Our customers' workshops cut and engrave signs, panels and model parts in wood, acrylic, leather and rubber, and send their larger work out.
We need a floor-standing CO2 laser cutting and engraving machine to sell to them, 300 a year.

1. Working area of at least 1,250 x 800 mm.
2. It takes boards 1,220 mm wide, up to 18 mm thick and of any length, and also loose objects up to 180 mm high.
3. It carries 40 kg of work, spread over the working area.
4. It engraves at 400 mm/s or faster, and positions within 0.2 mm.
5. It uses the sealed 100 W glass tubes that customers already keep as spares: 80 mm diameter, 1,600 mm long, water cooled. One fitter changes a tube on site without dismantling the cabinet.
6. Closed, it fits a space 2,250 mm wide, 1,650 mm deep and 1,200 mm high. Dry mass is 500 kg at most. It can be rolled across a workshop, and stands level where the floor is 10 mm out between corners.
7. It runs from one 220 V, 50 Hz, 16 A circuit, which must also feed the customer's chiller and extraction fan at 3.5 A each. Water comes by 10 mm hose and air by 8 mm hose, both at the rear. Fumes leave on the left by a 150 mm duct at 1,000 m³/h.
8. The beam stops when any door or cover along its path is opened, or when the cooling water stops.
9. The operator can watch the job, opens the working area with one hand and no more than 70 N, and sets the focus by hand without tools.
10. Offcuts are cleared daily from the front.
11. The maker is a sheet-metal and machining shop. It has no press tools or moulds, so nothing may depend on them.

---

**What sizes the machine**

The tube sets the width. Its 1,600 mm, with 215 mm at the output end for the first mirror and 145 mm at the high-voltage end, makes a 1,960 mm cabinet. That leaves room for 1,400 x 900 mm of travel, more than the area asked for.

The load cases are:
- 40 kg on the bed, lifted together with the bed's own 35 kg
- an 11 kg gantry moving at 500 mm/s
- the whole machine rocking on two diagonal castors on an uneven floor

**Choices that shape the layout**

| Question | Chosen | Rejected, and why |
|---|---|---|
| Where the tube lies | Fixed across the back, with three mirrors | On the gantry: 3.3 kg of tube added to 11 kg, with water and 40 kV lines flexing |
| Objects 180 mm high | Bed drops 200 mm | Long nozzle slide: 85 mm shortest reach + 180 mm hangs the nozzle 265 mm below the head for sheet work, against 105 mm |
| Fast axes | Toothed belts | A 16 mm ball screw 1.4 m long may turn at about 1,000 rpm; with 20 mm lead, 400 mm/s needs 1,200 |
| Driving both gantry ends | One motor and a cross shaft | Two motors: a lost step on one side racks the gantry |
| Lifting | Four Tr20x4 screws, one chain | Ball screws can run back under 75 kg when power fails, so they need a brake |

**One weldment holds the light path**

The base is a welded frame, mostly of 40 x 40 mm tube. It carries the Y rails and the tube shelf, so the tube and gantry refer to the same structure. The hood is a separate weldment screwed on top, and carries no optics. The tube axis and all three mirror centres lie 956 mm above the floor.

The tube rests in two phenolic saddles on rubber, under sponge-lined caps. Two screws release each cap. A full-width cover opens over the tube bay.

**Moving at 500 mm/s**

A 24-tooth, 3 mm pitch pulley moves the belt 72 mm a turn. Behind a 3:1 belt reduction the motor turns at 500 / 72 x 60 x 3 = 1,250 rpm. It gives 0.5 N m x 3 / 0.01146 m = 131 N, and accelerating the gantry at 0.2 g takes 11 x 1.96 = 22 N. The reduction also cuts the gantry's inertia at the motor ninefold, to an estimated 3.4 times the rotor's.

The gantry beam is a 60 x 40 mm hollow extrusion. With 11 kg spread over its 1,664 mm span it sags about 0.4 mm. Two clamp couplings on the cross shaft let a fitter square the gantry.

**Long boards and tall objects on one bed**

At the top of its stroke the bed's slats stand 3 mm above the front and rear sills, so a board slides straight through. The front slot leaves 29 mm over the slats. The rear opening is 1,440 mm wide and leaves 32 mm. The lowest fixed part over the path is the Y motor's plate, 22.6 mm above the slats.

The lens barrel slides 60 mm and is held by a thumbscrew. Pushed fully in, it focuses 20 mm above the raised slats. With the bed down, that makes room for 220 mm.

The lift gives 1.1 N m x 5 x 2π / 0.004 m x 0.30 = 2,590 N, and 75 kg needs 736 N. There are 41 slats, 5 mm thick and 25 mm high. With 40 kg spread out, each carries 9.6 N and sags about 0.2 mm.

**Fumes and scraps**

Air enters through the lid's slots and the front gap, crosses the work, and leaves through 24 slots in a duct behind the bed. The 147 mm port has 16,970 mm² of area, so 1,000 m³/h passes at 16 m/s. The lid has 147 slots with 29,700 mm² in all, because 74 would have only 15,000, less than the port, once flaps shut the front gap. Behind them a folded baffle, welded to the lid's lower edge, keeps direct light from the work off the slots; the air passes over its top through a 21 mm gap. Scraps fall down a hopper into two trays behind the front doors.

**Materials and processes at 300 a year**

| Pieces | Material | Process | What it asks of the shape |
|---|---|---|---|
| Frame, bed and lid tubes | S235 | Sawn, drilled, welded | Straight lengths, square ends |
| Skins, hood, doors, trays | DC01, mostly 1.2 to 2 mm | Laser, folded | Bend radius of one thickness, relieved corners |
| Y rail beds | S235 | Sawn, welded, then milled together | Spare stock for levelling |
| Slats, gantry beam | 6063-T6 | Extruded, sawn | Constant section |
| Carriage, pulley and mirror parts | 6061-T6 | Milled or turned | Few set-ups |
| Drive shafts | C45 | Turned, keyseats milled; one ground | Bearing seats to k6 |
| Tube saddles and caps | Phenolic laminate | Milled | Flat blanks; it insulates |
| Windows, focus gauge | Acrylic | Laser | Flat |

The slats alone use 41 x 300 x 0.92 m = 11.3 km of section a year, which justifies an extrusion die at the supplier. The gantry beam needs a second one; everything else avoids special tooling.

Tube, optics, rails, motors, belts, lead screws, chain, bearings, gas springs, locks, castors and electrical units are bought; the interlock board is made to our drawing.

**Stopping the beam**

Six reed switches watch the lid, both hatches, the tube cover and both front doors. In series with the laser key, the flow switch and the chiller contact they make nine contacts; any one that opens stops the laser supply. The windows are acrylic, which absorbs this wavelength. The rear panel and the pass-through cover are screwed on.

**Order of assembly**

1. Weld the base, mill the rail beds and coat; fit castors, trays and front doors.
2. Build the four lift screws into the bed, lower it in, bolt the housings down and fit the chain.
3. Fit the Y rails and drive, then the gantry, built on the bench.
4. Fit mirrors, tube, hoses, electrical plate and wiring.
5. Lower the hood with its tube cover, then fit hatches, lid and the other covers.
6. Test earthing, interlocks and water flow; align the mirrors.

**Check against the brief**

1. Area: met, 1,400 x 900 mm.
2. Boards and objects: missed for long boards, which need point 8's frame of flaps in place of the rear cover; otherwise met. The opening is 1,440 mm wide, focus reaches 20 mm over the slats, and objects may be 220 mm high.
3. Load: met for 40 kg spread out. Standing at mid length on only five slats, the same load sags them about 2.7 mm.
4. Speed: 500 mm/s by calculation, to be tested. Positioning: to be tested; a full motor step is 72 / 600 = 0.12 mm, so it depends on microstepping.
5. Tube: met. It lifts out after four cap screws, two hoses and two leads; the beam is then realigned.
6. Size: met, about 2,015 x 1,485 x 1,047 mm over handles, port, switch and hinges. Mass: met at about 427 kg, though that is 15% over my 370 kg budget. Rolling: met. Level, with 40 kg of work, each castor carries 467 / 4 = 117 kg; if one lifts off on an uneven floor, two diagonal ones carry about 467 / 2 = 234 kg each. That would overload castors rated 200 kg, so these are rated 300. Levelling: met; the stems screw in 7 mm and out 10 mm with 18 mm of thread still engaged.
7. Supplies: met, 7 + 2 x 3.5 = 14 A. Hose and duct connections fit. Airflow: to be tested.
8. Beam stop: met for loss of water and for every hinged door and cover along the path, by the series circuit, which is tested on every machine. Missed for the screwed rear panel and pass-through cover, which have no switch. Each needs one in that circuit, for which the interlock board has no terminals free; for long boards, a frame of hinged steel flaps must take the cover's place and close its switch. The terminals, the wiring and the flaps' hinges have still to be worked out. The whole circuit also acts through one relay on that board, and if its contacts weld, the beam can stay on. A second relay must go in series with it, and both be checked at each start.
9. Watching and focusing: met. Lid force: to be tested. With 26 kg centred about 0.58 m from the hinge, and 1,200 N of gas spring on a 0.070 m arm, it is about (148 − 84) / 0.99 = 65 N. The front flaps, at a guessed 1 kg on a 1.04 m arm, add 10 N m and make it (148 + 10 − 84) / 0.99 = 75 N, which is too much. With them the lid needs two gas springs of 700 N instead of 600, for (148 + 10 − 98) / 0.99 = 61 N.
10. Offcuts: met for what reaches the two trays of 700 x 540 mm, which pull out at the front. Not shown for leather and rubber: the hopper slopes at 30°, so scraps slide only if their friction is under tan 30° = 0.58. Try both before release; if they stick, the slopes need a slicker lining, since the lowered bed leaves little room to steepen them.
11. Tooling: met; no press tools or moulds, and both extrusion dies are the supplier's.

Trade-offs I don't accept as they stand:
- The front slot stays open for long boards, and the rear one while its cover is off, so stray light at both must be measured before the machine gets its laser class. The front slot needs such flaps too, resting on the board; their hinges, and how they close round a board's edges, have still to be worked out. They shut its air gap, so airflow has to be tested with flaps and baffle on. The model that follows has none of the changes in this list or in points 8 and 9, and all of them hold up its release.
- The interlocks stop the beam but don't cut the motors' power. The switches on the lid, doors and covers must also cut the motors' 36 V supply, through a relay whose place and wiring have still to be worked out; X and Y then need homing after each opening. The lift's screws hold its height; only if it was moving must it home too, and then downward, away from the head.
- The lift chain runs unguarded behind the locked front doors. That cut must also bring the chain to rest as a door opens, which has to be tested.

design.py (build123d, millimetres) builds the pieces and their assembly, and ends with product, the parts list, where each made piece names the folder of its shop programs. Its other words: bodies: what moves as one, the first standing still; joins: how the copies of a body hold; joints: a tree, each at 0 in the pose drawn; stops: copies that meet at the end of a range; loops: pins that close a linkage; couples: gears, screws, belts and cables; cables: drawn only; order: each copy with the way it comes from, and how far; show: about six seconds of the product at work; carries: the load of its use; yearly: how many are made in a year; spec: the ratings, loads, sizes and flows of such a product; drives: what moves each axis; tools: tool points with their payload; harnesses: wires and cables with their ends, holds and runs, cut to length; tolerances: datums, sizes and fits that matter, by piece. Part 1 of 8:

FILE: design.py
"""Cabinet CO2 laser cutter and engraver: 1400 x 900 mm travel, 100 W glass tube, lifting slat bed."""

from contextlib import contextmanager
from functools import cache
from math import acos, asin, atan2, ceil, cos, degrees, hypot, pi, radians, sin, sqrt, tan

from build123d import *


LEFT, RIGHT, FRONT, BACK, DOWN, UP = (-1, 0, 0), (1, 0, 0), (0, -1, 0), (0, 1, 0), (0, 0, -1), (0, 0, 1)
SIDES = (-1, 1)
CENTRE = [(0, 0)]

# Cabinet: x from the left wall, y from the front, z from the floor
WIDTH, DEPTH = 1960, 1440
BASE_Z, SEAM_Z = 150, 800
MID = WIDTH / 2
T = 1.5  # sheet steel; every bend has an inside radius of one thickness
LINING = 1.2  # floor, left bulkhead, duct, hopper, trays and rear panel

# Base frame
TUBE = 40
SILL_Z = BASE_Z + TUBE
FLOOR_Z = SILL_Z + LINING
UNDER_Z = SEAM_Z - TUBE
EDGE = T + TUBE / 2  # centre of the tubes that lie against the skins
SPAN = DEPTH - 2 * (T + TUBE)
RAIL_X = 148
JAMB_X = RAIL_X + TUBE / 2
TOP_RAIL_H = 25
LINTEL_Z = SEAM_Z - T - TOP_RAIL_H
BULKHEAD_X = 160
BUSHING_D = 25
BULKHEAD_PORTS = {"sensors": (150, 470), "services": (1330, 470), "motors": (1296, 635)}

# Detachable legs with levelling castors
LEG_X, LEG_Y, CASTOR_TURNS = 275, 200, (180, -60)
LEG_PAD_W, LEG_PAD_L, LEG_PAD_T = 110, 255, 8
LEG_FLANGE, LEG_FLANGE_T, LEG_HOLES = 100, 6, 76
LEG_D, LEG_L, LEG_BORE, LEG_THREAD_L, LEG_SPIGOT = 40, 40, 18, 26, (25, 5)
WHEEL_D, WHEEL_W, TRAIL = 50, 30, 25
CASTOR_H, STEM_D, STEM_L = 74, 16, 50

# Doors: folded pans on concealed pivots
RETURN, DOOR_GAP = 18, 3
PIVOT_IN, PIVOT_DEEP, PIVOT_D, PIVOT_HOLE = 18, 10, 8, 8.2
PIVOT_ENTRY, PIVOT_HEAD, PIVOT_LUG_AT, PIVOT_LUG_T, PIVOT_LUG_HOLE, PIVOT_EAR = 8, (12, 4), 34, 4, 8.4, (9, 17)
PIVOT_WASHERS = {"Thrust washer": DOOR_GAP, "Pivot washer": 2}  # they leave 1 mm of end play
STIFFENER_L, STIFFENER_T, STIFFENER_W, STIFFENER_RISE = 780, 4, RETURN - 2 * T, 8
STILE_AT = PIVOT_EAR[0] + 8  # behind the line on which an open door meets its jamb
DOOR_W, DOOR_H = MID - JAMB_X - DOOR_GAP - 1, LINTEL_Z - SILL_Z - 2 * DOOR_GAP
DOOR_Z = (LINTEL_Z + SILL_Z) / 2
DOOR_PIVOT = MID - JAMB_X - DOOR_GAP - PIVOT_IN
DOOR_LOCK = (64 - DOOR_W / 2, -10)
DOOR_SWITCHES = [(-160, 9), (160, 9)]
MAGNET, MAGNET_T = (30, 10), 8
MAGNET_IN = {"door": 17, "hatch": 12, "cover": 16, "lid": 2}  # its middle from the outer face, or from the lower edge of the lid's rib
LOCK_L, LOCK_W, LOCK_BARREL, LOCK_CAM, CATCH = 102, 28, -32, 72, 23
LOCK_CUTOUT, LOCK_R = (94, 22), 2
SERVICE_W, SERVICE_H = 940, UNDER_Z - SILL_Z - 2 * DOOR_GAP  # electrical door
SERVICE_Z = (UNDER_Z + SILL_Z) / 2
SERVICE_PIVOT = SERVICE_W / 2 - PIVOT_IN
SERVICE_LOCK = (-360, SERVICE_H / 2 - 74)
FAN_AT, FAN, FAN_HOLES, FAN_GUARD_T = (300, 120), 120, 105, 1.5
FILTER_AT, FILTER_CUTOUT = (-300, -120), 125
REAR_OPENING, REAR_Z, REAR_LAP = (1500, 430), 455, 24
REAR_SCREWS = [(x, side * (REAR_OPENING[1] + REAR_LAP) / 2) for x in range(-720, 721, 360) for side in (-1, 1)]

# Hood: heights from the seam
HOOD_H, SLOPE, SHOULDER = 235, 105, 200
KNEE = HOOD_H - SLOPE
TOP_Z = SEAM_Z + HOOD_H
BAY_Y, RIM, REAR_WALL_H = 1188, 20, 82
CHEEK_T, CHEEK_LEG, CHEEK_CLEAR = 3, 60, 165
HATCH_W, HATCH_H, HATCH_Y, HATCH_Z = 990, 180, 655, 122
HATCH_LOCK, HATCH_SILL = (0, 34), HATCH_Z - HATCH_H / 2 - DOOR_GAP
HATCH_SWITCH_Y, HATCH_SWITCH_UP, HATCH_SWITCH_IN = 1000, 84, 31
HOOD_SCREWS = (-520, -170, 170, 520)
PASS_W, PASS_H = 1440, 35  # rear pass-through
PASS_SCREWS = [(x, PASS_H + 12) for x in (-690, -230, 230, 690)]
COVER_W, COVER_LOCK_Z = WIDTH - 2 * (RIM + DOOR_GAP), 138
COVER_SWITCH_X, COVER_SWITCH_Z = 800, REAR_WALL_H - 14
COVER_L, COVER_H = DEPTH - BAY_Y - DOOR_GAP, HOOD_H - REAR_WALL_H - DOOR_GAP
COVER_T = 2  # it spans the whole width between its pivots
COVER_PIVOT = (PIVOT_IN + COVER_T - T, PIVOT_DEEP + COVER_T - T)
COVER_HANDLE_X, COVER_HANDLE_Z, COVER_STUD = 400, 125, (80, 120)
COVER_LUG, COVER_LUG_T, COVER_RIB_T, JAMB_T = 70, 3, 6, 4
LAMP_L, LAMP_Z, BAY_PORTS = 600, 195, [(MID + side * 910, 185) for side in SIDES]

# Lid
LID_W, LID_GAP, HINGE_Y, HINGE_UP, LID_SWING = WIDTH - 2 * SHOULDER - 4, 32, 1040, 6, 65
HINGE_XS, HINGE_L, HINGE_LEAF, HINGE_HOLE = (-620, 0, 620), 50, 30, (15, 18)
HINGE_SCREWS = [(x + side * HINGE_HOLE[0], 0) for x in HINGE_XS for side in (-1, 1)]
WINDOW_W, WINDOW_L, WINDOW_X, WINDOW_Y, WINDOW_R = 640, 730, 370, 570, 15
PANE_T, PANE_LAP, STUD_PITCH = 4, 24, 290
PANE_STUDS = [spot for side in (-1, 1) for k in (-1, 0, 1) for spot in ((k * STUD_PITCH, side * (WINDOW_L + PANE_LAP) / 2), (side * (WINDOW_W + PANE_LAP) / 2, k * STUD_PITCH))]
SLOT_L, SLOT_W, SLOT_PITCH, SLOT_COUNT, SLOT_ROWS = 35, 6, 53, 25, (46, 60, 74, 88, 102, 116)
BAFFLE_FOOT, BAFFLE_Y, BAFFLE_TOP = 8, 25, 122  # no straight line leads from the work over its top to a slot
RIB_T, RIB_H, LID_TUBE, LID_FRONT_TUBE = 4, 25, 20, 140
BRIDGE_TUBE_H = 40
HANDLE_PITCH, HANDLE_H, HANDLE_D = 116, 26, 10
GAUGE, GAUGE_AT = (25, 45), (MID + 68, SEAM_Z + 72)
STRUT_FOOT, STRUT_HEAD, EYE_W = (990, 175), (660, 200), 10  # gas springs
STRUT_SPACER, STRUT_SHOULDER, STRUT_THREAD = 5, 12, 11
STRUT_LUG_L, STRUT_LUG_T, STRUT_LUG_UP = 70, 6, 20
STRUT_OUT, STRUT_BOSS_T = STRUT_SPACER + STRUT_SHOULDER - EYE_W / 2, MID - SHOULDER - LID_W / 2 + STRUT_LUG_T
STRUT_MOUTH, STRUT_GUIDE = 30, 60  # ends of the rod's guide, from the lower eye
STRUT_SIZE, STAY_SIZE = (8, 16), (6, 12)  # rod and bore
HINGE_AT = Vector(HINGE_Y, HOOD_H + HINGE_UP)
STRUT_L = (Vector(STRUT_HEAD) - Vector(STRUT_FOOT)).length
STRUT_STROKE = (HINGE_AT + (Vector(STRUT_HEAD) - HINGE_AT).rotate(Axis.Z, -LID_SWING) - Vector(STRUT_FOOT)).length - STRUT_L
LID_SWITCH, REED_HOLES = (220, 196), [(-15, 0), (15, 0)]

# Gas stays of the tube cover, which they carry from 25 degrees upward
STAY_FOOT, STAY_HEAD, STAY_MOUTH, STAY_GUIDE, STAY_STROKE = (1388, 102), (1264, 217), 14, 30, 100
STAY_L = (Vector(STAY_HEAD) - Vector(STAY_FOOT)).length

# Controls on the right shoulder
KEYPAD, KEYPAD_AT, KEYPAD_DEPTH = (160, 140), (1862, 205), 24
STOP_X, STOP_STROKE = 1905, 4
PORT_PLATE, PORT_AT = (118, 38), (1869, 75)
KEY_X, USB_XS, USB_CUTOUT, USB_DEPTH = -39, (3, 35), (20, 16), 18
DEVICE_HOLE, CONTACT_BLOCK = 22.3, (30, 36)  # IEC 60947 panel hole
METER_AT, METER_CUTOUT, METER_DEPTH = (1240, 115), 45, 30  # in the end wall of the tube bay
ISOLATOR_AT, START_AT, START_STROKE = (1300, 670), (1300, 545), 3

# Exhaust port and suction duct
PORT_Y, PORT_Z, SPIGOT_D, SPIGOT_L, FLANGE_D, FLANGE_T, FLANGE_HOLES = 1187, 626, 150, 25, 230, 2, 142
DUCT = 186

# Rear connections
SOCKET_X = WIDTH - 85
EARTH_Z, INLET_Z, OUTLET_ZS, SIGNAL_Z, AIR_Z = 260, 320, (400, 470), 530, 590
SOCKET_CUTOUT, SOCKET_DEPTH = (28, 32), 22
INLET_CUTOUT, FRAME_STUD = (36, 28), (1905, 235)
WATER_XS, WATER_Z = (1770, 470), 730

X_TRAVEL, Y_TRAVEL, Z_TRAVEL = 1400, 900, 200
BED_Z = SEAM_Z + 3  # the slats rise over both sills, so that long stock lies on the bed
HEAD_X, HEAD_Y, HEAD_OFFSET = MID, 550, 60
GANTRY_Y = HEAD_Y + HEAD_OFFSET
RAIL, RAIL_PITCH, RAIL_SEAT = 15, 60, 9.7  # size 15 profile rail with square blocks
BLOCK_L, BLOCK_W, BLOCK_H, BLOCK_HOLES = 61, 34, 28, 26
GREASE_PORT = (BLOCK_L / 2 - 5, 0.5 - BLOCK_W / 2, 21)  # in the side of an end cap
X_RAIL_L, Y_RAIL_L, X_RAIL_Y = 1490, 1000, -17
RAIL_BED_L, RAIL_BED_W, RAIL_BED_T = 1080, 25, 8
CARRIAGE_L, CARRIAGE_T, HEAD_PLATE_W = 80, 12, 70
OVERTRAVEL, BUFFER_D, BUFFER_L, BUFFER_STUD, BUFFER_UP = 8, 20, 15, 10, BLOCK_H + 4  # the buffers meet the carriage plates, and spare the blocks' end caps
END_STOP_L, END_STOP_W, END_STOP_H, END_STOP_T, END_STOP_FOOT, END_STOP_SCREWS = 36, 20, 40, 12, 10, [(-12, 0), (12, 0)]
X_END_STOP, Y_END_STOP = ((travel + plate + END_STOP_T) / 2 + OVERTRAVEL + BUFFER_L for travel, plate in ((X_TRAVEL, HEAD_PLATE_W), (Y_TRAVEL, CARRIAGE_L)))
CARRIAGE_Z = SEAM_Z + RAIL_BED_T + BLOCK_H
BEAM_L, BEAM_W, BEAM_H, BEAM_WEB, BEAM_FLANGE, BEAM_RADII = 1800, 60, 40, 3, 6, (1, 2)
BEAM_Z = CARRIAGE_Z + CARRIAGE_T
DECK_Z = BEAM_Z + BEAM_H  # top of the gantry beam and of the tube shelf
BEAM_SCREWS = [(-27, -18), (-27, 18), (-52, -12), (-52, 12)]
TRAY_SCREWS = [(x, 15) for x in range(-700, 701, 350)]
SENSOR, SENSOR_L, SENSOR_HOLES = 18, 40, [(-5.5, -34), (5.5, -34)]
STEEL_GAP, ALUMINIUM_GAP = 2, 1  # a 5 mm inductive switch is sure of a small steel target at 2.8, and of aluminium at 1.6
X_TARGET, X_TARGET_H = (54, -(BEAM_W + SENSOR) / 2), 3.3  # a screw's head under the head plate
X_HOME, Y_HOME = X_TRAVEL / 2 + X_TARGET[0] + 4, GANTRY_Y + Y_TRAVEL / 2 + BEAM_W / 2 - 2
X_HOME_UP, Y_HOME_Z = BLOCK_H - X_TARGET_H - STEEL_GAP, BEAM_Z - ALUMINIUM_GAP
SENSOR_PLATE_T, SENSOR_SLOTS = 4, [(side * 9, SEAM_Z - TUBE / 2 - Y_HOME_Z) for side in SIDES]

# Belt drives: HTD 3M, 15 wide
BELT_PITCH, BELT_W, PULLEY_W, AXLE_H = 3, 15, 20, 15.6
AXIS_TEETH, MOTOR_TEETH, WHEEL_TEETH = 24, 18, 54
HUB_D, HUB_L, PINION_OUT = 18, 8, 22  # a motor pulley's hub, and its belt's distance from the motor's face
HUB_SCREW = -(PULLEY_W + HUB_L) / 2
BELT_LEAD = AXIS_TEETH * BELT_PITCH
PULLEY_R = {teeth: (teeth * BELT_PITCH / pi - 0.76) / 2 for teeth in (AXIS_TEETH, MOTOR_TEETH, WHEEL_TEETH)}
BELT_T = BLOCK_H - AXLE_H - PULLEY_R[AXIS_TEETH]
X_BELT_Y, X_IDLER, X_DRIVE = 17, 215, 1777
Y_BELT_X, Y_IDLER, Y_DRIVE = 62, 87, 1230
STAND_W, STAND_H, STAND_WALL, STAND_Z = 100, 60, 5, 840
IDLER_STAND_W, IDLER_STAND_Y = 80, 48  # it ends 24 before the carriage when that meets its buffer
STAND_L = RAIL_X - EDGE - TUBE
STAND_X = (RAIL_X + EDGE) / 2
CLAMP_STEP = STAND_Z + 2 * AXLE_H - BLOCK_H - CARRIAGE_Z
CLAMP_L, CLAMP_W, CLAMP_T, CLAMP_HOLES, CLAMP_TEETH, TOOTH_GROOVE = 70, 31, 8, (25, 23), 22, (2, 1.3)
BELT_BACK, BELT_PINCH = 1.2, 0.15  # screwed home, a clamp squeezes the belt's back between the teeth
CHANNEL_DEPTH = BELT_BACK - BELT_PINCH
CLAMP_CHANNEL, CARRIAGE_STEP_X = BELT_W + 0.5, MID - BEAM_L / 2 - RAIL_X - 2
PULLEY_BLOCK_H, PULLEY_BLOCK_SCREWS = 31, [(23, -6), (23, 6)]
BEARING_SPAN, BEARING_FLANGE = 40, (25, 1.5)  # over the flanges of two F608 bearings
FORK_W, FORK_SCREWS, TENSION_SCREWS = 35, [(41, -7), (41, 7)], [(65, -7), (65, 7)]
FORK_H, FORK_FOOT, FORK_WEB, SPANNER_GAP = 24, 6, (24, 30), (12, 16)
NEMA, NEMA_HOLES, NEMA_SPIGOT, NEMA_REGISTER, NEMA_SHAFT = 57, 47.14, 38.1, 38.2, 21  # NEMA 23
X_MOTOR_L, Y_MOTOR_L, GEARBOX_L, LEAD_OUTLET = 56, 76, 50, 14
X_MOTOR, X_MOTOR_H, REDUCTION_Y = X_DRIVE + 76, 38, 50
X_MOTOR_FACE = REDUCTION_Y - PINION_OUT
X_MOTOR_SCREWS = [(-37, -15), (-37, 12)]
Y_MOTOR, HANGER_T, HANGER_SCREWS, SHIM_T = Y_DRIVE + 56, 10, (-15, 15), 0.5
HANGER_X = PINION_OUT - HANGER_T / 2  # the plates of the Y reduction hang under the tube shelf
Y_MOTOR_SCREWS = [(HANGER_X, Y_MOTOR + y) for y in HANGER_SCREWS]
Y_BEARING_SCREWS = [(side * HANGER_X, Y_DRIVE + y) for side in SIDES for y in HANGER_SCREWS]
COUPLING_X, COUPLING_D, COUPLING_L, COUPLING_HUB, COUPLING_SLIT = 65, 25, 30, 12, 1
COUPLING_SCREWS, COUPLING_SEAT = [(8, -10), (8, 10)], 4.5
SHAFT_D, JOURNAL_D, JOURNAL_END, FLAT = 12, 8, 22, 0.5
SHAFT_KEY, SHAFT_KEY_L, KEYSEAT, KEYWAY = 3, 16, 1.8, 1.4  # DIN 6885 key, with its depths in shaft and hub
KEYSEAT_FLOOR = JOURNAL_D / 2 - KEYSEAT
SEAT_R = (JOURNAL_D + 0.006) / 2  # the middle of k6
STUB_R = (JOURNAL_D - 0.02) / 2  # round, so that a coupling's hub clamps it at any angle
CROSS_SHAFT_END, STUB_L = MID - Y_BELT_X - COUPLING_X - 3, 14
COUNTERSHAFT_END = COUPLING_X - 3
JACKSHAFT_KEYS, SPACER_BORE = (0, REDUCTION_Y - X_BELT_Y), JOURNAL_D + 0.2

# Drag chains
CARRIER_W, CARRIER_H, CARRIER_PITCH, X_CARRIER_R, Y_CARRIER_R = 30, 20, 25, 38, 55
CARRIER_HOLES, CHAIN_END_T, CARRIER_TIE, CARRIER_SPARE = [(10, -8), (10, 8)], 6, 26, 5
X_CARRIER_Y, Y_CARRIER_OUT, Y_CARRIER_END = 72, 58, 25
CABLE_BRACKET_X, CABLE_BRACKET_L, CABLE_BRACKET_SCREWS = 1864, 85, [(-14, 0), (-28, 0)]
CHAIN_TRAY_L = 1560
TROUGH_Z = CARRIAGE_Z - CHAIN_END_T - CARRIER_H - 2 * Y_CARRIER_R
TROUGH_NUTS = [(STAND_X - RAIL_X + Y_CARRIER_OUT + v, GANTRY_Y + Y_CARRIER_END + u - DEPTH / 2) for u, v in CARRIER_HOLES]
TROUGH_PORTS = {"controls": (1899, 102), "gantry": (1870, 783), "stop": (1899, 1164), "air": (1870, 1220), "anode": (1875, 1320), "return": (1899, 1360)}

# Optics
BEAM_AXIS_Z, MIRROR_X = 956, 130
LASER_D, LASER_L, LASER_X, LASER_Y, ANODE_SCREW, CAVITY_SEAT = 80, 1600, 215, 1310, 12.5, 18
SADDLE_XS = (LASER_X + LASER_L / 4, LASER_X + 3 * LASER_L / 4)
SADDLE_T, SADDLE_W, CAP_SCREW, CAP_EAR, CAP_WALL, SADDLE_SCREW = 15, 136, 62, 9, 6, (44, -40)
LINER_T, LINER_ARC, LINER_SINK, CUSHION_T, CUSHION_ARC, CUSHION_SQUEEZE = 4, 90, 0.1, 6, 110, 1.5
SADDLE_BORE = LASER_D + 2 * (LINER_T - LINER_SINK)  # the tube only lies on its rubber liner, and is free at both sides
CAP_BORE = LASER_D + 2 * (CUSHION_T - CUSHION_SQUEEZE)  # with the cap down on its saddle the sponge presses with 25 N, and with 40 N on a tube 1 oversize
FOOT_SCREWS = [(28, -40), (28, 40)]
SHELF_L, SHELF_T, SHELF_BACK, RISER_Y = 1890, 3, 1405, 1340
HANGER_TOP = DECK_Z - SHELF_T - STAND_Z - AXLE_H
SHELF_LIP, SHELF_DAM_X, SHELF_DAM_H, SHELF_DRAINS = 20, 1792, 8, [(600, 1380), (1500, 1380)]
RISER, SHELF_BEAM, SHELF_BEAM_Y = (30, 90), (20, 40), 1335
SHELF_PORTS = [(230, 1365), (WATER_XS[0], 1365), TROUGH_PORTS["anode"], TROUGH_PORTS["return"]]  # the hoses rise beside the pass-through
MIRROR_D, MIRROR_T, MOUNT, MOUNT_T, MOUNT_LIP, MOUNT_GAP = 25, 3, 50, 9, 1.5, 3.5
MOUNT_BACK = MOUNT_T - MOUNT_LIP
ADJUSTERS, MOUNT_SPRINGS, SPRING_L = [(-19, 19), (19, 19), (19, -19)], [(-9.5, 19), (19, -9.5)], 9
MIRROR_THREAD, LENS_THREAD, G18 = 27, 22, 9.73  # M27x1, M22x1, G1/8
MIRROR_SEAT, MIRROR_APERTURE = MIRROR_D + 0.2, MIRROR_D - 3
RING_T, RING_SLOT, LENS_RING_BORE, MIRROR_RING_BORE = 4.5, (2, 1.5), 17, 16
ADJUSTER_D, ADJUSTER_PITCH, VEE_DEPTH, VEE_L = 5, 0.5, 2, 3
ADJUSTER_SINK = VEE_DEPTH - (sqrt(2) - 1) * ADJUSTER_D / 2  # of a ball end in a 90 degree seat
UPRIGHT_T, MIRROR_BASE_T, MIRROR_BASE_SCREWS = 8, 6, [(-10, 45), (20, 45)]
SHELF_NUTS = [(x - MID + u, v) for x in SADDLE_XS for u, v in FOOT_SCREWS] + [(MIRROR_X - MID + v, -u) for u, v in MIRROR_BASE_SCREWS]  # tube feet, first mirror
UPRIGHT_SCREW, M4_COUNTERSINK = 15, 9
UPRIGHT_SPOTS = [((MOUNT_GAP + UPRIGHT_T / 2 + side * UPRIGHT_SCREW) / sqrt(2), (MOUNT_GAP + UPRIGHT_T / 2 - side * UPRIGHT_SCREW) / sqrt(2)) for side in (-1, 1)]
HEAD_Z, HEAD_T = DECK_Z + BLOCK_H, 8
HEAD_AXIS, BEAM_BORE, BEAM_INLET = BEAM_AXIS_Z - HEAD_Z - HEAD_T, 16, 15
HEAD_FACE = Plane((0, 0, HEAD_AXIS), x_dir=(0, 1, 0), z_dir=(1, 0, 1)).offset(-MOUNT_GAP)
HOLDER_D, HOLDER_L, HOLDER_CIRCLE, HOLDER_FLANGE, SLIDE_PLAY = 34, 54, 21, (50, 5), 0.1
BARREL_D, BARREL_L, NOZZLE_L, BARREL_POCKET, FOCUS_TRAVEL = 25, 75, 30, 12, 60
LENS_D, LENS_T, FOCUS, STANDOFF = 20, 2, 63.5, 8
LENS_UP = FOCUS - STANDOFF - NOZZLE_L
REACH, SHORTEST_REACH = HEAD_Z - BED_Z - STANDOFF, BARREL_L + NOZZLE_L - HEAD_T - BARREL_POCKET  # pushed right in, it focuses 20 over the raised slats
BARREL_R, BARREL_WAY, BARREL_BORE, BARREL_THREAD_L = (BARREL_D - SLIDE_PLAY) / 2, BARREL_D + 1, 18, LENS_UP + 0.5
NOZZLE_D, NOZZLE_FLAT, NOZZLE_THREAD_L, AIR_PORT_DOWN = 32, 14, 8, 8
BARREL_RELIEF, NOZZLE_RELIEF = LENS_THREAD + 0.3, LENS_THREAD - 1.6  # DIN 76
NOZZLE_DRILLS = [(11, -17), (6, -24), (2.5, -NOZZLE_L)]  # diameter, and how far down it is full
THUMB_DOWN = HOLDER_L - 7
COLLAR_D, COLLAR_BORE, COLLAR_T, COLLAR_MOUTH, COLLAR_ARM = 44, NOZZLE_D + 0.1, 10, 10, 8
POINTER_D, POINTER_BORE, POINTER_TILT, POINTER_PIVOT, POINTER_HOLDER = 12, 12.1, 45, 13, (22, 12)
COLLAR_UP = STANDOFF + NOZZLE_L - 1 - COLLAR_T / 2  # over the focus
POINTER_RANGE = COLLAR_UP / cos(radians(POINTER_TILT)) + POINTER_PIVOT * tan(radians(POINTER_TILT))  # from its holder to the focus; the ray passes the nozzle by 4
POINTER_OUT = POINTER_RANGE * sin(radians(POINTER_TILT)) + POINTER_PIVOT * cos(radians(POINTER_TILT))
HOSE_BRACKET_SCREWS = [(-24, 38), (24, 38)]

# Cooling water
HOSE_D, HOSE_BORE, HOSE_R, BARB_D, BARB_L, CLIP_W = 12, 8, 40, 9, 15, 8
NIPPLE_IN, NIPPLE_UP, NIPPLE_L = 160, 52, 30
FLOW_SWITCH_AT, FLOW_SWITCH_L, FLOW_SWITCH_H, FLOW_SWITCH_HOLES = (370, 640), 84, 14, [(-15, 17), (15, 17)]
UNION_IN = 34


def hose_ways():
    """The corners of each hose's centre line, in the direction of flow; the ends lie over the barbs."""
    (out_x, port_y), (in_x, _) = SHELF_PORTS[:2]
    nipple, top, union = NIPPLE_IN - NIPPLE_L + BARB_L, BEAM_AXIS_Z + NIPPLE_UP, DEPTH - UNION_IN + BARB_L
    (x, z), y, barb = FLOW_SWITCH_AT, PORT_Y + DUCT / 2 + FLOW_SWITCH_H, FLOW_SWITCH_L / 2 - BARB_L
    return {
        "Supply hose": [(in_x, union, WATER_Z), (in_x, port_y, WATER_Z), (in_x, port_y, BEAM_AXIS_Z), (in_x - HOSE_R, LASER_Y, top), (LASER_X + LASER_L - nipple, LASER_Y, top)],
        "Return hose": [(LASER_X + nipple, LASER_Y, top), (out_x + HOSE_R, LASER_Y, top), (out_x, port_y, BEAM_AXIS_Z), (out_x, port_y, UNDER_Z), (out_x, y, z), (x - barb, y, z)],
        "Outlet hose": [(x + barb, y, z), (WATER_XS[1], y, z), (WATER_XS[1], port_y, WATER_Z), (WATER_XS[1], union, WATER_Z)],
    }


HOSES = hose_ways()

# Bed, lift and hopper
BED_W, BED_L, BED_TUBE_H, CROSS_TUBE_H = 1500, 900, 60, 50
SLAT_T, SLAT_H, SLAT_L, SLAT_PITCH, SLAT_COUNT = 5, 25, 920, 35, 41
COMB_L, COMB_T, SLAT_PLAY = 1412, 2, 1
COMB_NOTCH = SLAT_T + 0.6  # a slat drops into it after powder coating
BED_FRAME_Z = BED_Z - SLAT_H
SLAT_SECTION = [(-SLAT_T / 2, -SLAT_H), (SLAT_T / 2, -SLAT_H), (SLAT_T / 2, -7), (0.5, 0), (-0.5, 0), (-SLAT_T / 2, -7)]
EDGE_BAR, EDGE_BAR_L, EDGE_BAR_SCREWS = 25, 960, [(0, -360), (0, 360)]
LIFT_X, LIFT_YS = 200, (HEAD_Y - 300, HEAD_Y + 300)
LIFT_SPOTS = [(LIFT_X, LIFT_YS[0]), (WIDTH - LIFT_X, LIFT_YS[0]), (WIDTH - LIFT_X, LIFT_YS[1]), (LIFT_X, LIFT_YS[1])]
LEAD_D, LEAD, NUT_D, NUT_CIRCLE, PLATE_T = 20, 4, 30, 21, 6  # Tr20x4
LEAD_SEAT_R = (12 + 0.006) / 2  # journals for 6001 bearings, the middle of k6
NUT_FLANGE, NUT_BOSS, LIFT_COLLAR = 8, 22, 14
LIMIT_PAST, LIFT_OVERTRAVEL = 2, 5  # past each end of the working stroke: a switch trips, and then the nuts meet the collars
NUT_Z = BED_FRAME_Z - CROSS_TUBE_H - PLATE_T
HOUSING_H, UPPER_HOUSING_H, HOUSING_BORE, HOUSING_SCREW = 14, 20, 23, 27
HOUSING_HOLE = 7  # coarse series, so that each screw can be lined up with its nut
UPPER_HOUSING_L, UPPER_FLANGE, UPPER_SCREW, UPPER_SLOT = 88, 10, 32, (13, 6.6)  # the slots take up the frame's error along the beam
FLOATING_SEAT = 28.02  # the middle of G7: the upper bearing slides in it, 6 each way
HOUSING_SHIM = 2  # chosen from 0.5 to 4 at assembly, so that each screw stands upright in its nut
HOUSING_WALL = JAMB_X + HOUSING_SHIM - LIFT_X
LOWER_SEAT_Z, UPPER_SEAT_Z, UPPER_HOUSING_Z = FLOOR_Z + HOUSING_H, SEAM_Z - 24, SEAM_Z - (TUBE + UPPER_HOUSING_H) / 2
NUT_PLATE_W = 60
LIMIT_Y, TRIP_LEAD = LIFT_YS[1] + NUT_PLATE_W / 2 + STEEL_GAP, 5  # a switch trips this far before the nut plate is level with it
LIMIT_ZS = {side: NUT_Z + (PLATE_T - Z_TRAVEL) / 2 + side * (Z_TRAVEL / 2 + LIMIT_PAST + TRIP_LEAD) for side in (1, -1)}
LIMIT_SLIDE_Y, LIMIT_SLIDE_T, LIMIT_SLIDE_SLOTS, LIMIT_SETTING = LIMIT_Y - SENSOR_SLOTS[0][1], 6, [(31, -10), (31, 10)], 7
CHAIN_PITCH, ROLLER_D, CHAIN_GAP, CHAIN_PLATE, LINK_T, SPROCKET_TEETH, CHAIN_Z = 12.7, 8.51, 7.75, 11.8, 2, 14, 290  # ISO 08B
SPROCKET_R = CHAIN_PITCH / 2 / sin(pi / SPROCKET_TEETH)
LIFT_MOTOR_Y, JOCKEY_X, JOCKEY_Y, HAT_Z = 1040, 65, LIFT_YS[1] + 57, 316
HAT_SCREWS = [(x, y) for x in (-80, 80) for y in (-200, 65)]
CHAIN_GUIDE, CHAIN_GUIDE_SCREWS, CHAIN_STAND_L = (30, 50, 8), [(0, -16), (0, 16)], 130
CHAIN_SAG = 1  # until the long strand lies on its guide
CHAIN_STAND_Z = CHAIN_Z - CHAIN_GAP / 2 - LINK_T - CHAIN_SAG - CHAIN_GUIDE[2]
HOPPER_W, HOPPER_RUN, HOPPER_SLOT, HOPPER_Z, HOPPER_ANGLE = 1470, 380, 200, 280, 30
RIDGE = (40, 23)
HOPPER_RISE = HOPPER_RUN * tan(radians(HOPPER_ANGLE))
SCRAP_TRAY, SCRAP_TRAY_X, SCRAP_TRAY_Y = (700, 540, 65), 380, 410  # its grip lies 75 before the lift chain
GUIDE_H, GUIDE_PLAY, GUIDE_MOUTH, GUIDE_FLARE = 20, 2, 60, (10, 20)

# Fasteners by thread size
CAP_HEAD = {3: (5.5, 2.5), 4: (7, 3), 5: (8.5, 4), 6: (10, 5), 8: (13, 6), 10: (16, 8)}  # ISO 4762: head, key
HEX_HEAD = {5: (8, 3.5)}  # ISO 4017: flats, height
NUT_SIZE = {3: (5.5, 2.4), 4: (7, 3.2), 6: (10, 5.2), 10: (16, 8.4), 16: (24, 14.8)}  # ISO 4032: flats, height
LOCK_NUT_H = {3: 4, 4: 5, 10: 11.4}
WASHER = {3: (3.2, 7, 0.5), 4: (4.3, 9, 0.8), 5: (5.3, 10, 1), 6: (6.4, 12, 1.6), 10: (10.5, 20, 2)}  # ISO 7089: bore, outside, thickness
TOOTHED_WASHER = {4: (4.3, 8, 0.5), 5: (5.3, 10, 0.6), 6: (6.4, 11, 0.7), 8: (8.4, 15, 0.8)}  # DIN 6797, pressed flat
PITCH = {3: 0.5, 4: 0.7, 5: 0.8, 6: 1, 8: 1.25, 10: 1.5, 16: 2}  # metric coarse
FINE_PITCH, G18_PITCH, RELIEF_W, LEAD_IN = 1, 0.907, 2, 0.5
DRILL_POINT = 0.3  # of the diameter
CLINCH = {4: (5.4, 7.9, 2), 5: (6.4, 8.7, 2), 6: (8.7, 11, 4)}  # shank, body, height
RIVET_NUT = {4: (6, 10), 5: (7, 11), 6: (9, 13)}  # shank, length as set
RIVET_NUT_HEAD, RIVET_NUT_GRIP, RIVET_NUT_SLEEVE = 0.5, 3, 5  # depths of the countersink, the wall and the thread's start
E_CLIP = (6, 12, 0.7)  # DIN 6799: groove, outside, thickness
CLIP_GROOVE_W = E_CLIP[2] + 0.05
STANDOFF_D = {3: 4.2, 5: 7.1}
BEARINGS = {"608": (8, 12.5, 22, 7), "6001": (12, 17.1, 28, 8)}  # bore, inner ring, outside, width
PRESS = 0.01  # interference of the bearing seats, the middle of M7

# Electrical bay: places on the backplate from its middle, and each unit's screw holes
BACKPLATE, BACKPLATE_Z, BACKPLATE_T, BACKPLATE_OFF = (900, 490), 445, 2, 12
BACKPLATE_SCREWS = [(x, 236) for x in (-435, -25, 350)] + [(x, -236) for x in (-435, -25, 435)]
UNIT_PLACES = {
    "Laser supply": [(250, 100)],
    "Controller": [(-340, 170)],
    "Stepper driver": [(-66, 165), (-126, 165), (-186, 165)],
    "Motor supply": [(-165, -146)],
    "Control supply": [(-137, -26)],
    "Mains filter": [(400, -125)],
    "Mains duct": [(220, -40), (220, -210)],
    "Signal duct": [(-200, 60)],
    "Upright duct": [(0, -90)],
    "DIN rail": [(248, -125)],
    "Earth bar": [(80, -125)],
}
UNIT_HOLES = {
    "Laser supply": [(x, y) for x in (-183, 183) for y in (-90, 90)],
    "Controller": [(x, y) for x in (-96, 96) for y in (-45, 45)],
    "Stepper driver": [(0, -56), (0, 56)],
    "Motor supply": [(-114, 0), (114, 0)],
    "Control supply": [(-86, 0), (86, 0)],
    "Mains filter": [(-31, 0), (31, 0)],
    "Air valve": [(0, -20), (0, 20)],
    "Mains duct": [(-170, 0), (170, 0)],
    "Signal duct": [(-170, 0), (170, 0)],
    "Upright duct": [(0, -90), (0, 90)],
    "DIN rail": [(-103, 0), (103, 0)],
    "Earth bar": [(-48, 0), (48, 0)],
}
BACKPLATE_NUTS = [(x + u, y + v) for unit, places in UNIT_PLACES.items() for x, y in places for u, v in UNIT_HOLES[unit]]
UNIT_SIZES = {
    "Laser supply": (350, 243, 97),
    "Controller": (180, 110, 35),
    "Stepper driver": (34, 102, 75),
    "Motor supply": (215, 115, 30),
    "Control supply": (159, 97, 30),
    "Mains filter": (50, 56, 30),
    "Air valve": (40, 26, 24),
    "Earth bar": (84, 10, 18),
    "Circuit breaker": (18, 76, 68),
    "Socket breaker": (36, 76, 68),
    "Contactor": (45, 76, 80),
    "Terminal strip": (80, 50, 40),
}
SUPPLY_END, SUPPLY_Y = UNIT_SIZES["Laser supply"][0] / 2, DEPTH / 2 + UNIT_PLACES["Laser supply"][0][0]
ANODE_OUTLET, VALVE_PORT = (SUPPLY_END + 15, 60, 60), (34, 13)
RAIL_DEVICES = {"Terminal strip": -58, "Contactor": 12, "Socket breaker": 54, "Circuit breaker": 92}
BLOCK_PITCH, JUMPER_PIN = 5, (2, 8)
JUMPERS = {  # pins, their pitch, and the places on the terminal strip for live and neutral
    "Load jumper": (4, 2 * BLOCK_PITCH, [(-22.5, 3), (-17.5, -3)]),
    "Line jumper": (2, BLOCK_PITCH, [(5, 3), (15, -3)]),
}
TERMINAL_ENDS = {"Motor supply": (0,), "Control supply": (0,), "Mains filter": (0, 180)}  # how a unit's terminal blocks are turned
TERMINAL_W, TERMINAL_ZS = 14, (12, 27)
EAR_T, DIN_RAIL_L, DIN_RAIL_H = 2, 220, 7.5
WIRE_DUCT_W, WIRE_DUCT_H, FINGER_PITCH = 30, 45, 20
WIRE_DUCT_L = {"Mains duct": 405, "Signal duct": 430, "Upright duct": 265}
BOARD, BOARD_T, BOARD_R, BOARD_AT, BOARD_HOLES, BOARD_OFF = (110, 86), 1.6, 2, (-370, -38), (100, 76), 10
VALVE_AT = (1310, AIR_Z)
BULKHEAD_STUD, HOOD_STUD, DOOR_STUD = (1215, 470), (1925, 205), (410, 110)
DOORWAY_STUD, SOLE_STUD, CHEEK_STUD, RIB_STUD = (75, 335), 280, (1100, 178), (988, 217)  # for the earth straps
P_CLIP_D, P_CLIP_T, P_CLIP_ARM = 7, 1.2, 10
JAMB_CLAMP, DOOR_CLAMP = ((DEPTH + SERVICE_W) / 2 + 43, INLET_Z - 10), (DOOR_STUD[0] + P_CLIP_ARM, 0)

# Wiring
LANE, UPPER_LANE = 20, 36  # of the panel's own wires and of those from outside, over the backplate
TIE_MOUNT, TIE_MOUNT_H, TIE_PITCH, FORK_BACK, PORT_CLEAR = 20, 5, 148, 12, 20
TIE_RAIL_H, TIE_RAIL_YS = 8, range(350, 1107, 126)
SHROUD, LUG_T = 8, 0.8
CONTROLLER_END, CONTROLLER_EDGE = (-size / 2 - SHROUD for size in UNIT_SIZES["Controller"][:2])
DRIVER_FACE = UNIT_SIZES["Stepper driver"][2] + SHROUD
PLUG_FACES = {"USB-A": (12.5, 5.2), "USB-B": (8.5, 8), "JST XH 4": (12.4, 5.8)}
PLUG_HEIGHTS = {3.81: 11, 5.08: 15}
END_LENGTHS = {"pluggable": 10, "USB-A": 24, "USB-B": 24, "JST": 3, "ferrule": 5, "spade": 12, "ring": 11, "screw": 2, "solder": 1, "lead": 0, "fitting": 0}


def terminal(by, at, out, across=None, poles=1, pitch=0):
    """Where wires meet a unit: the place's z points out along them, and its x from the first pole onward."""
    return {"by": by, "place": Location(Plane(at, x_dir=across, z_dir=out)), "poles": poles, "pitch": pitch}


def plug_in(poles, at, out, across, pitch=3.81):
    return terminal(f"pluggable {pitch} {poles}", at, out, across, poles, pitch)


def clamps(size, poles, pitch, z=LANE - DIN_RAIL_H, x=0):
    """A row of terminals on a unit's top and another on its bottom."""
    return {side: terminal("ferrule", (x, out[1] * size[1] / 2, z), out, RIGHT, poles, pitch) for side, out in (("top", BACK), ("bottom", FRONT))}


TERMINALS = {
    "Laser supply": {
        "mains": plug_in(3, (-SUPPLY_END - SHROUD, -110, LANE), LEFT, BACK, 5.08),
        "signal": plug_in(6, (-SUPPLY_END - SHROUD, -70, LANE), LEFT, BACK),  # H, L, P, G, IN, 5 V
        "anode": terminal("lead", ANODE_OUTLET, RIGHT),
        "cathode": terminal("ferrule", (SUPPLY_END, -70, 60), RIGHT),
    },
    "Controller": {
        "power": plug_in(2, (-60, CONTROLLER_EDGE, LANE), FRONT, RIGHT, 5.08),
        **{name: plug_in(3, (FINGER_PITCH * k, CONTROLLER_EDGE, LANE), FRONT, RIGHT) for k, name in enumerate(("interlock", "laser", "x home", "z", "y", "x"), -2)},
        **{name: plug_in(3, (CONTROLLER_END, 24 * k, 10), LEFT, BACK) for k, name in enumerate(("lower limit", "upper limit", "y home"), -1)},
        **{name: terminal(by, (CONTROLLER_END, 24 * k, 28), LEFT, BACK) for k, (name, by) in enumerate((("stick", "USB-A"), ("computer", "USB-B"), ("keypad", "JST XH 4")), -1)},
    },
    "Stepper driver": {
        **{name: plug_in(poles, (6, y, DRIVER_FACE), UP, BACK, pitch) for name, poles, y, pitch in (("signal", 3, -34, 3.81), ("power", 2, 0, 5.08), ("motor", 4, 24, 5.08))},
        "screen": terminal("ring M4", (*UNIT_HOLES["Stepper driver"][1], EAR_T + TOOTHED_WASHER[4][2]), RIGHT, UP),
    },
    **{unit: {name: terminal("ferrule", (UNIT_SIZES[unit][0] / 2, y, LANE), RIGHT, BACK, poles, 8.5) for name, y, poles in (("mains", -24, 3), ("out", 16, outputs))}
       for unit, outputs in (("Motor supply", 6), ("Control supply", 4))},
    "Mains filter": clamps(UNIT_SIZES["Mains filter"], 3, 12, LANE),
    "Circuit breaker": clamps(UNIT_SIZES["Circuit breaker"], 2, 9),
    "Socket breaker": clamps(UNIT_SIZES["Socket breaker"], 2, 18),
    "Contactor": clamps(UNIT_SIZES["Contactor"], 4, 11.25),  # the poles lie between 13 and 14 on top, and between A1 and A2 below
    "Terminal strip": {f"{group} {side}": entry for k, group in enumerate(("loads", "feed", "line", "stop"))
                       for side, entry in clamps(UNIT_SIZES["Terminal strip"], 4, BLOCK_PITCH, x=FINGER_PITCH * (k - 1.5)).items()},
    "Earth bar": {"top": terminal("ferrule", (20, 5, 11), BACK, RIGHT, 5, 8), "bottom": terminal("ferrule", (-20, -5, 11), FRONT, RIGHT, 5, 8)},
    "Interlock board": {
        "J1": plug_in(2, (-30, BOARD[1] / 2, 6), BACK, LEFT, 5.08),
        "J2": terminal("JST XH 2", (-10, BOARD[1] / 2, 5), BACK, LEFT),
        "J3": plug_in(3, (10, BOARD[1] / 2, 5), BACK, LEFT),
        "J4": plug_in(2, (30, BOARD[1] / 2, 5), BACK, LEFT),
        "J5": plug_in(12, (-BOARD[0] / 2, 0, 5), LEFT, FRONT),
        "J6": plug_in(10, (0, -BOARD[1] / 2, 5), FRONT, RIGHT),
    },
    "Air valve": {"coil": terminal("spade 4.8", (0, -11, 40), FRONT, RIGHT, 2, 11), "in": terminal("fitting", (VALVE_PORT[0], 0, VALVE_PORT[1]), RIGHT), "out": terminal("fitting", (-VALVE_PORT[0], 0, VALVE_PORT[1]), LEFT)},
    **dict.fromkeys(("Contact block", "Stop contact", "Isolator body"), clamps(CONTACT_BLOCK, 2, 14, 30)),
    **dict.fromkeys(("Mains inlet", "Accessory socket"), {"": terminal("spade 6.3", (0, 0, -SOCKET_DEPTH), DOWN, BACK, 3, 9)}),
    "Signal socket": {"": terminal("solder", (0, 0, -14), DOWN, RIGHT, 2, 5)},
    "Milliammeter": {name: terminal("ferrule", (side * 12, 0, -METER_DEPTH), DOWN) for name, side in zip(("in", "out"), SIDES)},
    "Keypad": {"": terminal("JST XH 4", (62, -54, -KEYPAD_DEPTH), DOWN, RIGHT)},
    "Tube end": {"side": terminal("screw", (0, 22, 19), BACK), "end": terminal("screw", (ANODE_SCREW, 0, 0), DOWN)},
    "Earth stud": {"": terminal("ring M4", (0, 0, TOOTHED_WASHER[4][2]), RIGHT, UP)},
    "Air union": {"": terminal("fitting", (0, 0, -24), DOWN)},
    "Air elbow": {"": terminal("fitting", (20, 0, 16), RIGHT)},
    **{unit: {"": terminal("lead", at, out)} for unit, at, out in (
        ("X motor case", (NEMA / 2 + LEAD_OUTLET - 5, 0, 13 - X_MOTOR_L), UP),
        ("Y motor case", (NEMA / 2 + LEAD_OUTLET - 5, 0, 3 - Y_MOTOR_L), DOWN),
        ("Lift motor case", (NEMA / 2 + LEAD_OUTLET, 0, 8 - GEARBOX_L - Y_MOTOR_L), RIGHT),
        ("Proximity switch", (0, -SENSOR_L, 6), FRONT),
        ("Reed switch", (0, -6, 6.5), FRONT),
        ("Flow switch", (0, -11, 10), FRONT),
        ("Work lamp", (LAMP_L / 2 - 30, -11, 7), FRONT),
        ("Fan", (FAN / 2, 30, 8), RIGHT),
        ("USB socket", (0, 0, -USB_DEPTH), DOWN),
        ("Red pointer", (0, 0, 15), UP),
    )},
}
BOARD_NETS = {
    "J1": "+24V GND",
    "J2": "+5V GND",
    "J3": "CLOSED GND AIR",
    "J4": "G P",
    "J5": "GND +24V_FUSED LOOP KEY KEY LID LID LEFT_HATCH LEFT_HATCH RIGHT_HATCH RIGHT_HATCH COVER",
    "J6": "GND VALVE COVER LEFT_DOOR LEFT_DOOR RIGHT_DOOR RIGHT_DOOR FLOW FLOW SAFE",
}
MOTOR_NETS, MOTOR_AMPS, MAINS_AMPS, OUTLET_AMPS = "A+ A- B+ B-", 3, 7, 3.5
INLET_AMPS = MAINS_AMPS + 2 * OUTLET_AMPS
CABLES = {  # kind, diameter, colours of the cores
    "motor": ("4x0.5 screened robot cable", 6.2, "black green red blue"),
    "sensor": ("3x0.14 robot cable", 3.5, "brown blue black"),
    "pair": ("2x0.14 robot cable", 3.2, "brown white"),
    "keypad": ("4x0.14 screened cable", 4.2, "red black green white"),
    "USB": ("USB cable", 4, ""),
    "air": ("PU hose 6x4", 6, ""),
    "anode": ("1x0.5 red silicone high-voltage cable 40 kV", 5.5, "red"),
    "cathode": ("1x0.5 black silicone high-voltage cable 40 kV", 5.5, "black"),
}
WIRE_COLOURS = {"L": "brown", "N": "blue", "PE": "green-yellow", "STOP": "red", "COIL": "red", "+24V": "red", "+36V": "orange", "GND": "black", "0V": "black"}


# Sketches and features


def grid(across, along, at=(0, 0)):
    """The four corners of a hole pattern."""
    return [(at[0] + i * across / 2, at[1] + j * along / 2) for i in SIDES for j in SIDES]


def ring(radius, count, start=0):
    return [(radius * cos(radians(start + k * 360 / count)), radius * sin(radians(start + k * 360 / count))) for k in range(count)]


def row(pitch, count):
    return [(k - (count - 1) / 2) * pitch for k in range(count)]


def shifted(spots, u, v):
    return [(a + u, b + v) for a, b in spots]


def rail_holes(length):
    return row(RAIL_PITCH, length // RAIL_PITCH + 1)


def guide_holes(length, end_stop):
    """The tapped holes along a rail's bed: the rail's own, and those of both end stops."""
    return sorted(rail_holes(length) + [side * end_stop + u for side in SIDES for u, _ in END_STOP_SCREWS])


def discs(diameter, spots=CENTRE, bore=0):
    with BuildSketch() as sketch:
        with Locations(*spots):
            Circle(diameter / 2)
            if bore:
                Circle(bore / 2, mode=Mode.SUBTRACT)
    return sketch.sketch


def rects(width, height, spots=CENTRE, radius=0):
    with BuildSketch() as sketch:
        with Locations(*spots):
            if radius:
                RectangleRounded(width, height, radius)
            else:
                Rectangle(width, height)
    return sketch.sketch


def area(u0, u1, v0, v1, radius=0):
    return rects(u1 - u0, v1 - v0, [((u0 + u1) / 2, (v0 + v1) / 2)], radius)


def slots(length, width, spots=CENTRE, angle=0):
    with BuildSketch() as sketch:
        with Locations(*spots):
            SlotOverall(length, width, rotation=angle)
    return sketch.sketch


def hexagon(flats):
    with BuildSketch() as sketch:
        RegularPolygon(flats / 2, 6, major_radius=False)
    return sketch.sketch


def outline(*corners):
    """A polygon; a corner (u, v, radius) is rounded."""
    points = [corner[:2] for corner in corners]
    clockwise = sum(a[0] * b[1] - a[1] * b[0] for a, b in zip(points, points[1:] + points[:1])) < 0
    with BuildSketch() as sketch:
        Polygon(*(points[::-1] if clockwise else points), align=None)
        for u, v, radius in (corner for corner in corners if len(corner) == 3):
            fillet(sketch.vertices().sort_by_distance((u, v, 0))[0], radius)
    return sketch.sketch


def folded(*points, t=T):
    """The section of a bent sheet. The points follow one face, and the metal lies to their left."""
    path = [Vector(*point) for point in points]
    normals = [Vector(0, 0, 1).cross(b - a).normalized() for a, b in zip(path, path[1:])]
    near, far = [points[0]], [tuple(path[0] + normals[0] * t)[:2]]
    for corner, before, after in zip(path[1:], normals, normals[1:]):
        other = corner + (before + after) * (t / (1 + before.dot(after)))
        turns_left = before.cross(after).Z > 0
        near.append((corner.X, corner.Y, 2 * t if turns_left else t))
        far.append((other.X, other.Y, t if turns_left else 2 * t))
    return outline(*near, points[-1], tuple(path[-1] + normals[-1] * t)[:2], *far[::-1])


def strands(wheels):
    """The straight runs of a loop that goes anticlockwise round wheels (u, v, radius); a negative radius lies outside it."""
    runs = []
    for (u0, v0, r0), (u1, v1, r1) in zip(wheels, wheels[1:] + wheels[:1]):
        heading = atan2(v1 - v0, u1 - u0) - asin((r1 - r0) / hypot(u1 - u0, v1 - v0))
        outward = Vector(sin(heading), -cos(heading))
        runs.append((Vector(u0, v0) + outward * r0, Vector(u1, v1) + outward * r1))
    return runs


def band(wheels, inside, outside):
    """A belt or chain plate round the wheels, between two offsets from their radii."""
    with BuildSketch() as sketch:
        for grow, mode in ((outside, Mode.ADD), (inside, Mode.SUBTRACT)):
            runs = strands([(u, v, radius + grow) for u, v, radius in wheels])
            with BuildLine():
                for (start, end), (onward, _) in zip(runs, runs[1:] + runs[:1]):
                    Line(start, end)
                    TangentArc(end, onward, tangent=end - start)
            make_face(mode=mode)
    return sketch.sketch

def pad(sketch, start, end, axis="Z", mode=Mode.ADD):
    """Extrudes a sketch from start to end. Its coordinates are x, y along Z; y, z along X; x, z along Y."""
    plane, way = {"X": (Plane.YZ.offset(start), RIGHT), "Y": (Plane.XZ.offset(-start), BACK), "Z": (Plane.XY.offset(start), UP)}[axis]
    extrude(plane * sketch, amount=end - start, dir=way, mode=mode)


def cut(sketch, start, end, axis="Z"):
    pad(sketch, start, end, axis, Mode.SUBTRACT)


def turned(*profile, at=(0, 0), mode=Mode.ADD):
    """Revolves a profile of (radius, z) about an upright axis."""
    revolve(Plane((*at, 0), x_dir=RIGHT, z_dir=FRONT) * outline(*profile), Axis((*at, 0), UP), mode=mode)


def blind_threads(plane, d, spots, depth):
    """Tapped holes under a plane; the tap drill goes three pitches deeper."""
    core, floor = (d - PITCH[d]) / 2, depth + 3 * PITCH[d]
    section = outline((0, 0), (d / 2, 0), (d / 2, -depth), (core, -depth), (core, -floor), (0, -floor - 2 * core * DRILL_POINT))
    for mouth in map(plane.from_local_coords, spots):
        revolve(Plane(mouth, x_dir=plane.x_dir, z_dir=-plane.y_dir) * section, Axis(mouth, plane.z_dir), mode=Mode.SUBTRACT)


def rivet_nut_seats(plane, d, spots):
    """Lightly countersunk holes through the tube wall under a plane."""
    shank, floor = RIVET_NUT[d][0] / 2, -RIVET_NUT_GRIP
    section = outline((0, 0), (shank + RIVET_NUT_HEAD, 0), (shank, -RIVET_NUT_HEAD), (shank, floor), (0, floor))
    for mouth in map(plane.from_local_coords, spots):
        revolve(Plane(mouth, x_dir=plane.x_dir, z_dir=-plane.y_dir) * section, Axis(mouth, plane.z_dir), mode=Mode.SUBTRACT)


def rims(part, diameter):
    """The circular edges of one diameter."""
    return part.edges().filter_by(GeomType.CIRCLE).filter_by(lambda edge: abs(2 * edge.radius - diameter) < 0.001)


def box_tube(length, axis, width=TUBE, height=TUBE, wall=2):
    pad(rects(width, height, radius=1.5 * wall), -length / 2, length / 2, axis)
    cut(rects(width - 2 * wall, height - 2 * wall, radius=wall / 2), -length / 2, length / 2, axis)


def pan(width, height, depth=RETURN, t=T):
    """A sheet with its face on z = 0 and four flanges folded down, relieved at the corners."""
    relief = 2 * t + 0.5
    for across, along, axis in ((width / 2, height / 2, "Y"), (height / 2, width / 2, "X")):
        pad(folded((across, -depth), (across, 0), (-across, 0), (-across, -depth), t=t), relief - along, along - relief, axis)


def frame(origin, z_dir=UP, x_dir=None):
    return Location(Plane(origin, x_dir=x_dir, z_dir=z_dir))


# Base frame


@cache
def make_rear_rail():
    with BuildPart() as part:
        box_tube(WIDTH - 2 * T, "X", wall=3)
    return part.part


@cache
def make_front_rail():
    with BuildPart() as part:
        add(make_rear_rail())
        cut(discs(PIVOT_HOLE, [(side * DOOR_PIVOT, PIVOT_DEEP - EDGE) for side in SIDES]), 0, TUBE)
    return part.part


@cache
def make_post():
    with BuildPart() as part:
        box_tube(SEAM_Z - SILL_Z, "Z")
    return part.part


@cache
def make_depth_rail():
    with BuildPart() as part:
        box_tube(SPAN, "Y")
    return part.part


@cache
def make_leg_rail():
    with BuildPart() as part:
        box_tube(SPAN, "Y", wall=3)
    return part.part


@cache
def make_door_rail():
    with BuildPart() as part:
        box_tube(SPAN, "Y", wall=3)
        cut(discs(PIVOT_HOLE, [(EDGE - PIVOT_DEEP, SERVICE_PIVOT)]), 0, TUBE)
    return part.part


@cache
def make_hood_rail():
    with BuildPart() as part:
        box_tube(SPAN, "Y", wall=3)
        rivet_nut_seats(Plane.XY.offset(TUBE / 2), 5, [(0, y) for y in HOOD_SCREWS])
        cut(discs(PIVOT_HOLE, [(EDGE - PIVOT_DEEP, SERVICE_PIVOT)]), -TUBE, 0)
    return part.part


@cache
def make_rail_beam():
    """Carries two upper housings and the Y home switch; it serves the other side upside down."""
    inner = Plane.YZ.offset(TUBE / 2)
    with BuildPart() as part:
        box_tube(SPAN, "Y", wall=3)
        rivet_nut_seats(inner, 6, [(y + side * UPPER_SCREW - DEPTH / 2, 0) for y in LIFT_YS for side in SIDES])
        rivet_nut_seats(inner, 4, [(Y_HOME + u - DEPTH / 2, 0) for u, _ in SENSOR_SLOTS])
    return part.part


@cache
def make_rear_top_rail():
    with BuildPart() as part:
        box_tube(WIDTH - 2 * JAMB_X, "X", height=TOP_RAIL_H)
    return part.part


@cache
def make_lintel():
    with BuildPart() as part:
        box_tube(WIDTH - 2 * JAMB_X, "X", height=TOP_RAIL_H, wall=3)
        cut(discs(PIVOT_HOLE, [(side * DOOR_PIVOT, PIVOT_DEEP - EDGE) for side in SIDES]), -TUBE, 0)
        cut(discs(3, [spot for switch in DOOR_SWITCHES for spot in shifted(REED_HOLES, *switch)]), -TUBE, 0)  # M3
    return part.part
